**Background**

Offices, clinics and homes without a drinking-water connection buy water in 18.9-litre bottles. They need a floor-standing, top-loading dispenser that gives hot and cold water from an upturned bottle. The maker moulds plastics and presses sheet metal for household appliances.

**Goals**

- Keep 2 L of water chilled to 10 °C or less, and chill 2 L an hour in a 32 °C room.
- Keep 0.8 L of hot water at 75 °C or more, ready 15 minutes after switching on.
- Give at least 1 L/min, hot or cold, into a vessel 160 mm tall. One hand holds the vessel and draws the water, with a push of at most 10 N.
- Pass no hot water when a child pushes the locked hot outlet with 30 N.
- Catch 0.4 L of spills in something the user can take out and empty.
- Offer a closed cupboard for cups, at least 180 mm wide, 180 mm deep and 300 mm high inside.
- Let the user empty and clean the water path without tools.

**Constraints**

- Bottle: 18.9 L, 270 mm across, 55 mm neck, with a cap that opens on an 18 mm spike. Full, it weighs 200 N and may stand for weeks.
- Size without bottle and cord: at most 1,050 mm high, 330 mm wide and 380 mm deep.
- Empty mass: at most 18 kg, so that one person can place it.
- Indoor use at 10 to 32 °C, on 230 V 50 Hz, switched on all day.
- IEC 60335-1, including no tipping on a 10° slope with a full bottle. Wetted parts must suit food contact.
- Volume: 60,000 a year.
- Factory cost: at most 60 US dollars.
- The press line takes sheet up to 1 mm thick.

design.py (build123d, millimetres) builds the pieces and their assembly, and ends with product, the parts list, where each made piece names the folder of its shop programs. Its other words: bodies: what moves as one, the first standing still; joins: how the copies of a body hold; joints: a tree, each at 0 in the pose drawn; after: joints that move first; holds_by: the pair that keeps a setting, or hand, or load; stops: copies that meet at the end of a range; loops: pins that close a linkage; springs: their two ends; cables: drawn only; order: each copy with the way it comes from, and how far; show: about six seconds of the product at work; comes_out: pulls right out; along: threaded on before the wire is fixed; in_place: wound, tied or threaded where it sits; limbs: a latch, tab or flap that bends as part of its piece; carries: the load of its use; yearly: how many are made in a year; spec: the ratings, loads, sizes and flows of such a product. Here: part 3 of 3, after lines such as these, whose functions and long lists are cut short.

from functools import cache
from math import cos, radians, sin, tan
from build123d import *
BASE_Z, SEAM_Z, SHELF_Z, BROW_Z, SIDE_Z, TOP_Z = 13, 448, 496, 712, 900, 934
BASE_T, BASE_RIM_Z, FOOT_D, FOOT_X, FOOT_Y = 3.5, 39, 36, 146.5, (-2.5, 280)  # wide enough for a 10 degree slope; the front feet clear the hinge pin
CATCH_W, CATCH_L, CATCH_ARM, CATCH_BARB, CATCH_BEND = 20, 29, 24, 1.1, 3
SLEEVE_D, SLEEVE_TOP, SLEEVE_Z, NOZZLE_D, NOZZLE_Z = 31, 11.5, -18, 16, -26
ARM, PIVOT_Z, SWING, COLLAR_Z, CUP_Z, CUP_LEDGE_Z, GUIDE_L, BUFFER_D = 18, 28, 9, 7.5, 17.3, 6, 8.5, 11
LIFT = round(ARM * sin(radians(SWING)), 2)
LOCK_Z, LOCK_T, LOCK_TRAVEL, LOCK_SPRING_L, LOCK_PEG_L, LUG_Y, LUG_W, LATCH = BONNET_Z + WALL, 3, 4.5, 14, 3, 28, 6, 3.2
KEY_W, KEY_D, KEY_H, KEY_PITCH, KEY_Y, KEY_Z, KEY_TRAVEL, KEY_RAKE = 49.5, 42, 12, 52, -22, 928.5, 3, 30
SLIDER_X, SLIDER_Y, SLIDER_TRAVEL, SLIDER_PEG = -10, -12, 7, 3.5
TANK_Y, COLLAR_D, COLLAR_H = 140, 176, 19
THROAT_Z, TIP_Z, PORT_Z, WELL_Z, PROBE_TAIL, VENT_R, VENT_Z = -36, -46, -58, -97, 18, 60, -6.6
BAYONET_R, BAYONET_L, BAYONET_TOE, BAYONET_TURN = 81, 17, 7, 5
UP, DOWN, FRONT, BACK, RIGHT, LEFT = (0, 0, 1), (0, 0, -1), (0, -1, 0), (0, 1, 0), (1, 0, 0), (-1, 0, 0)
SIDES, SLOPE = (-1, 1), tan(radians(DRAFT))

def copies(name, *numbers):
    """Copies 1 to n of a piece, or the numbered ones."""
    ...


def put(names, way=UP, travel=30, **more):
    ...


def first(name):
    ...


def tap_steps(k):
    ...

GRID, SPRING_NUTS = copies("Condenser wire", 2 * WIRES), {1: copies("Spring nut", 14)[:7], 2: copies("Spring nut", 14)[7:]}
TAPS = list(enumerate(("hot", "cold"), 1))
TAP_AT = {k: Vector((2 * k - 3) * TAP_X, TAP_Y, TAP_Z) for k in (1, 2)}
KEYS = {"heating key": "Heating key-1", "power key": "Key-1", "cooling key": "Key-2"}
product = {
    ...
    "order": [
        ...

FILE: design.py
        {"group": "rear", "steps": [
            first("Rear plate-1"), put(["Fuse holder-1", "Cord gland-1"], BACK, 40), put(["Gland nut-1", "Cold thermostat-1"], FRONT), put(copies("Thermostat screw", 2), BACK),
            put("Earth stud-2", BACK), put("Earth nut-2", FRONT)]},
        *[{"group": f"side {k}", "steps": [first(f"Side panel-{k}"), put(f"Earth stud-{k + 2}", BACK), put(f"Earth nut-{k + 2}", FRONT), put(SPRING_NUTS[k], way)]}
          for k, way in ((1, RIGHT), (2, LEFT))],
        {"group": "door", "steps": [first("Door-1"), put("Hinge pin-1", DOWN), put("Hinge pin-2"), put("Door magnet-1", BACK)]},
        tap_steps(1), tap_steps(2),
        {"group": "heating key", "steps": [first("Heating key-1"), put("Key slider-1"), *[put(part, DOWN) for part in ("Felt washer-1", "Slider washer-1", "Slider screw-1")]]},

        {"group": "front", "steps": [
            first("Front panel-1"), put("@tap 1", FRONT, 130), put("@tap 2", FRONT, 130), put(copies("Tap screw", 4), BACK),
            put("Light guide-1", FRONT), put("Light board-1", BACK), put(copies("Board screw", 2), BACK),
            *[put([f"Switch-{k}", f"Switch plunger-{k}"], UP, 50) for k in (1, 2, 3)], put("@heating key"), put(copies("Key", 2))]},
        first("Base-1"), put(copies("Foot", 4), DOWN), put(copies("Foot screw", 4), DOWN), put("@side 1", LEFT),
        put("@machine deck", RIGHT, 300), put("@tank deck", RIGHT, 300), put("@side 2", RIGHT),
        *[{"put": [f"Base screw-{k}"], "path": [[0, 0, 50], [25 if k < 3 else -25, 0, 0], [0, -240, 0]]} for k in range(1, 5)],
        put(copies("Deck screw", 8)[::2], FRONT), put(copies("Deck screw", 8)[1::2], BACK),
        {"put": ["Drain outlet-1"], "path": [[0, -25, 0], [25, 0, 20], [0, 60, 0]]}, put("Drain nut-1", BACK), put("Drain plug-1", BACK), put("Drain cap-1", BACK),
        put("@cold tank", UP, 320),
        put("Liner-1", FRONT, 260), put(copies("Liner screw", 4), FRONT), put("Cup shelf-1", (0, -1, -SLOPE), 250), put("Hinge washer-1"),
        {"put": ["@door"], "path": [[0, 0, 6], [0, -60, 0]]}, {"put": ["@front"], "path": [[0, 0, 5], [0, -90, 0]]}, put(copies("Panel screw", 4), FRONT),
        put("Fascia-1", FRONT, 60), put(copies("Fascia screw", 2), BACK, 300), put(copies("Brow screw", 2), DOWN),
        # The back is still wide open: the hoses, with their clips on them, are pushed on by hand and the harness is laid
        {"put": ["Hot elbow-1", "Cold elbow-1", "Drain hose-1"], "in_place": "threaded"}, {"put": copies("Hose clip", 10), "in_place": "opened"},
        put("Terminal cover-1", BACK, 100), put(copies("Stud nut", 6, 7), UP, 20),
        # The last joints are brazed through the opening above the condenser; the loop is evacuated and takes 32 g of R134a through the access valve
        {"put": ["Drier-1"], "path": [[0, 0, -11], [-8, 0, 0], [0, 180, 0]]}, put("@condenser", BACK, 80), put(copies("Rail screw", 4), BACK),
        {"put": ["Suction lagging-1"], "in_place": "opened"}, put("Inlet lagging-1", BACK, 130),
        put("@rear", BACK, 50), put(copies("Rear screw", 4), BACK), put("Seat seal-1"),
        put("Top cover-1", UP, 50, turn={"at": [0, 0, TOP_Z], "axis": RIGHT, "angle": 6}), put(copies("Cover screw", 2), BACK), put("Mains plug-1", BACK),
        put("Bottle seat-1", UP, 140, turn={"at": [0, TANK_Y, TOP_Z], "axis": UP, "angle": BAYONET_TURN}),
        put("Drip tray-1", (0, -1, -SLOPE), 130), {"put": ["Grille-1"], "path": [[0, 0, 8], [0, -110, 0]]},
    ],

    "show": [
        {"move": {"slider": SLIDER_TRAVEL}, "seconds": 0.3}, {"move": {key: KEY_TRAVEL for key in KEYS}, "seconds": 0.3},
        {"move": {key: 0 for key in KEYS}, "light": True, "seconds": 0.4}, {"move": {"lock": LOCK_TRAVEL}, "seconds": 0.4},
        {"move": {"hot paddle": SWING}, "seconds": 0.6}, {"move": {"hot paddle": 0}, "seconds": 0.4}, {"move": {"lock": 0, "cold paddle": SWING}, "seconds": 0.6},
        {"move": {"cold paddle": 0, "catch": CATCH_BEND}, "seconds": 0.4}, {"move": {"tray": 70, "door": 100}, "seconds": 1.4},
        {"move": {"tray": 0, "door": 0}, "seconds": 1.2}, {"move": {"catch": 0}, "seconds": 0.2},
    ],
    "carries": [{"on": ["Bottle seat-1"], "newtons": 200}],  # a full bottle; the wide feet let it lean 10 degrees, and the rear plate takes a wall strap besides
    "spec": {
        "size": [2 * FOOT_X + FOOT_D, None, TOP_Z + COLLAR_H], "grams": 15000, "volts": 230, "watts": 510, "hot": {"Heater-1": 150, "Hot tank-1": 90},
        "work": [{"drive": f"{tap} paddle", "by": "hand", "out": f"{tap} valve", "travel": LIFT} for k, tap in TAPS],
        "flows": [{"of": "water", "bar": 0.02, "in": [-3, TANK_Y, TOP_Z + PORT_Z - 2], "out": TAP_AT[k] + (0, 0, NOZZLE_Z + 2), "bore": 2,
                   "open": {"lock": LOCK_TRAVEL, f"{tap} paddle": SWING}, "shut": {f"{tap} paddle": 0}} for k, tap in TAPS],
    },
}
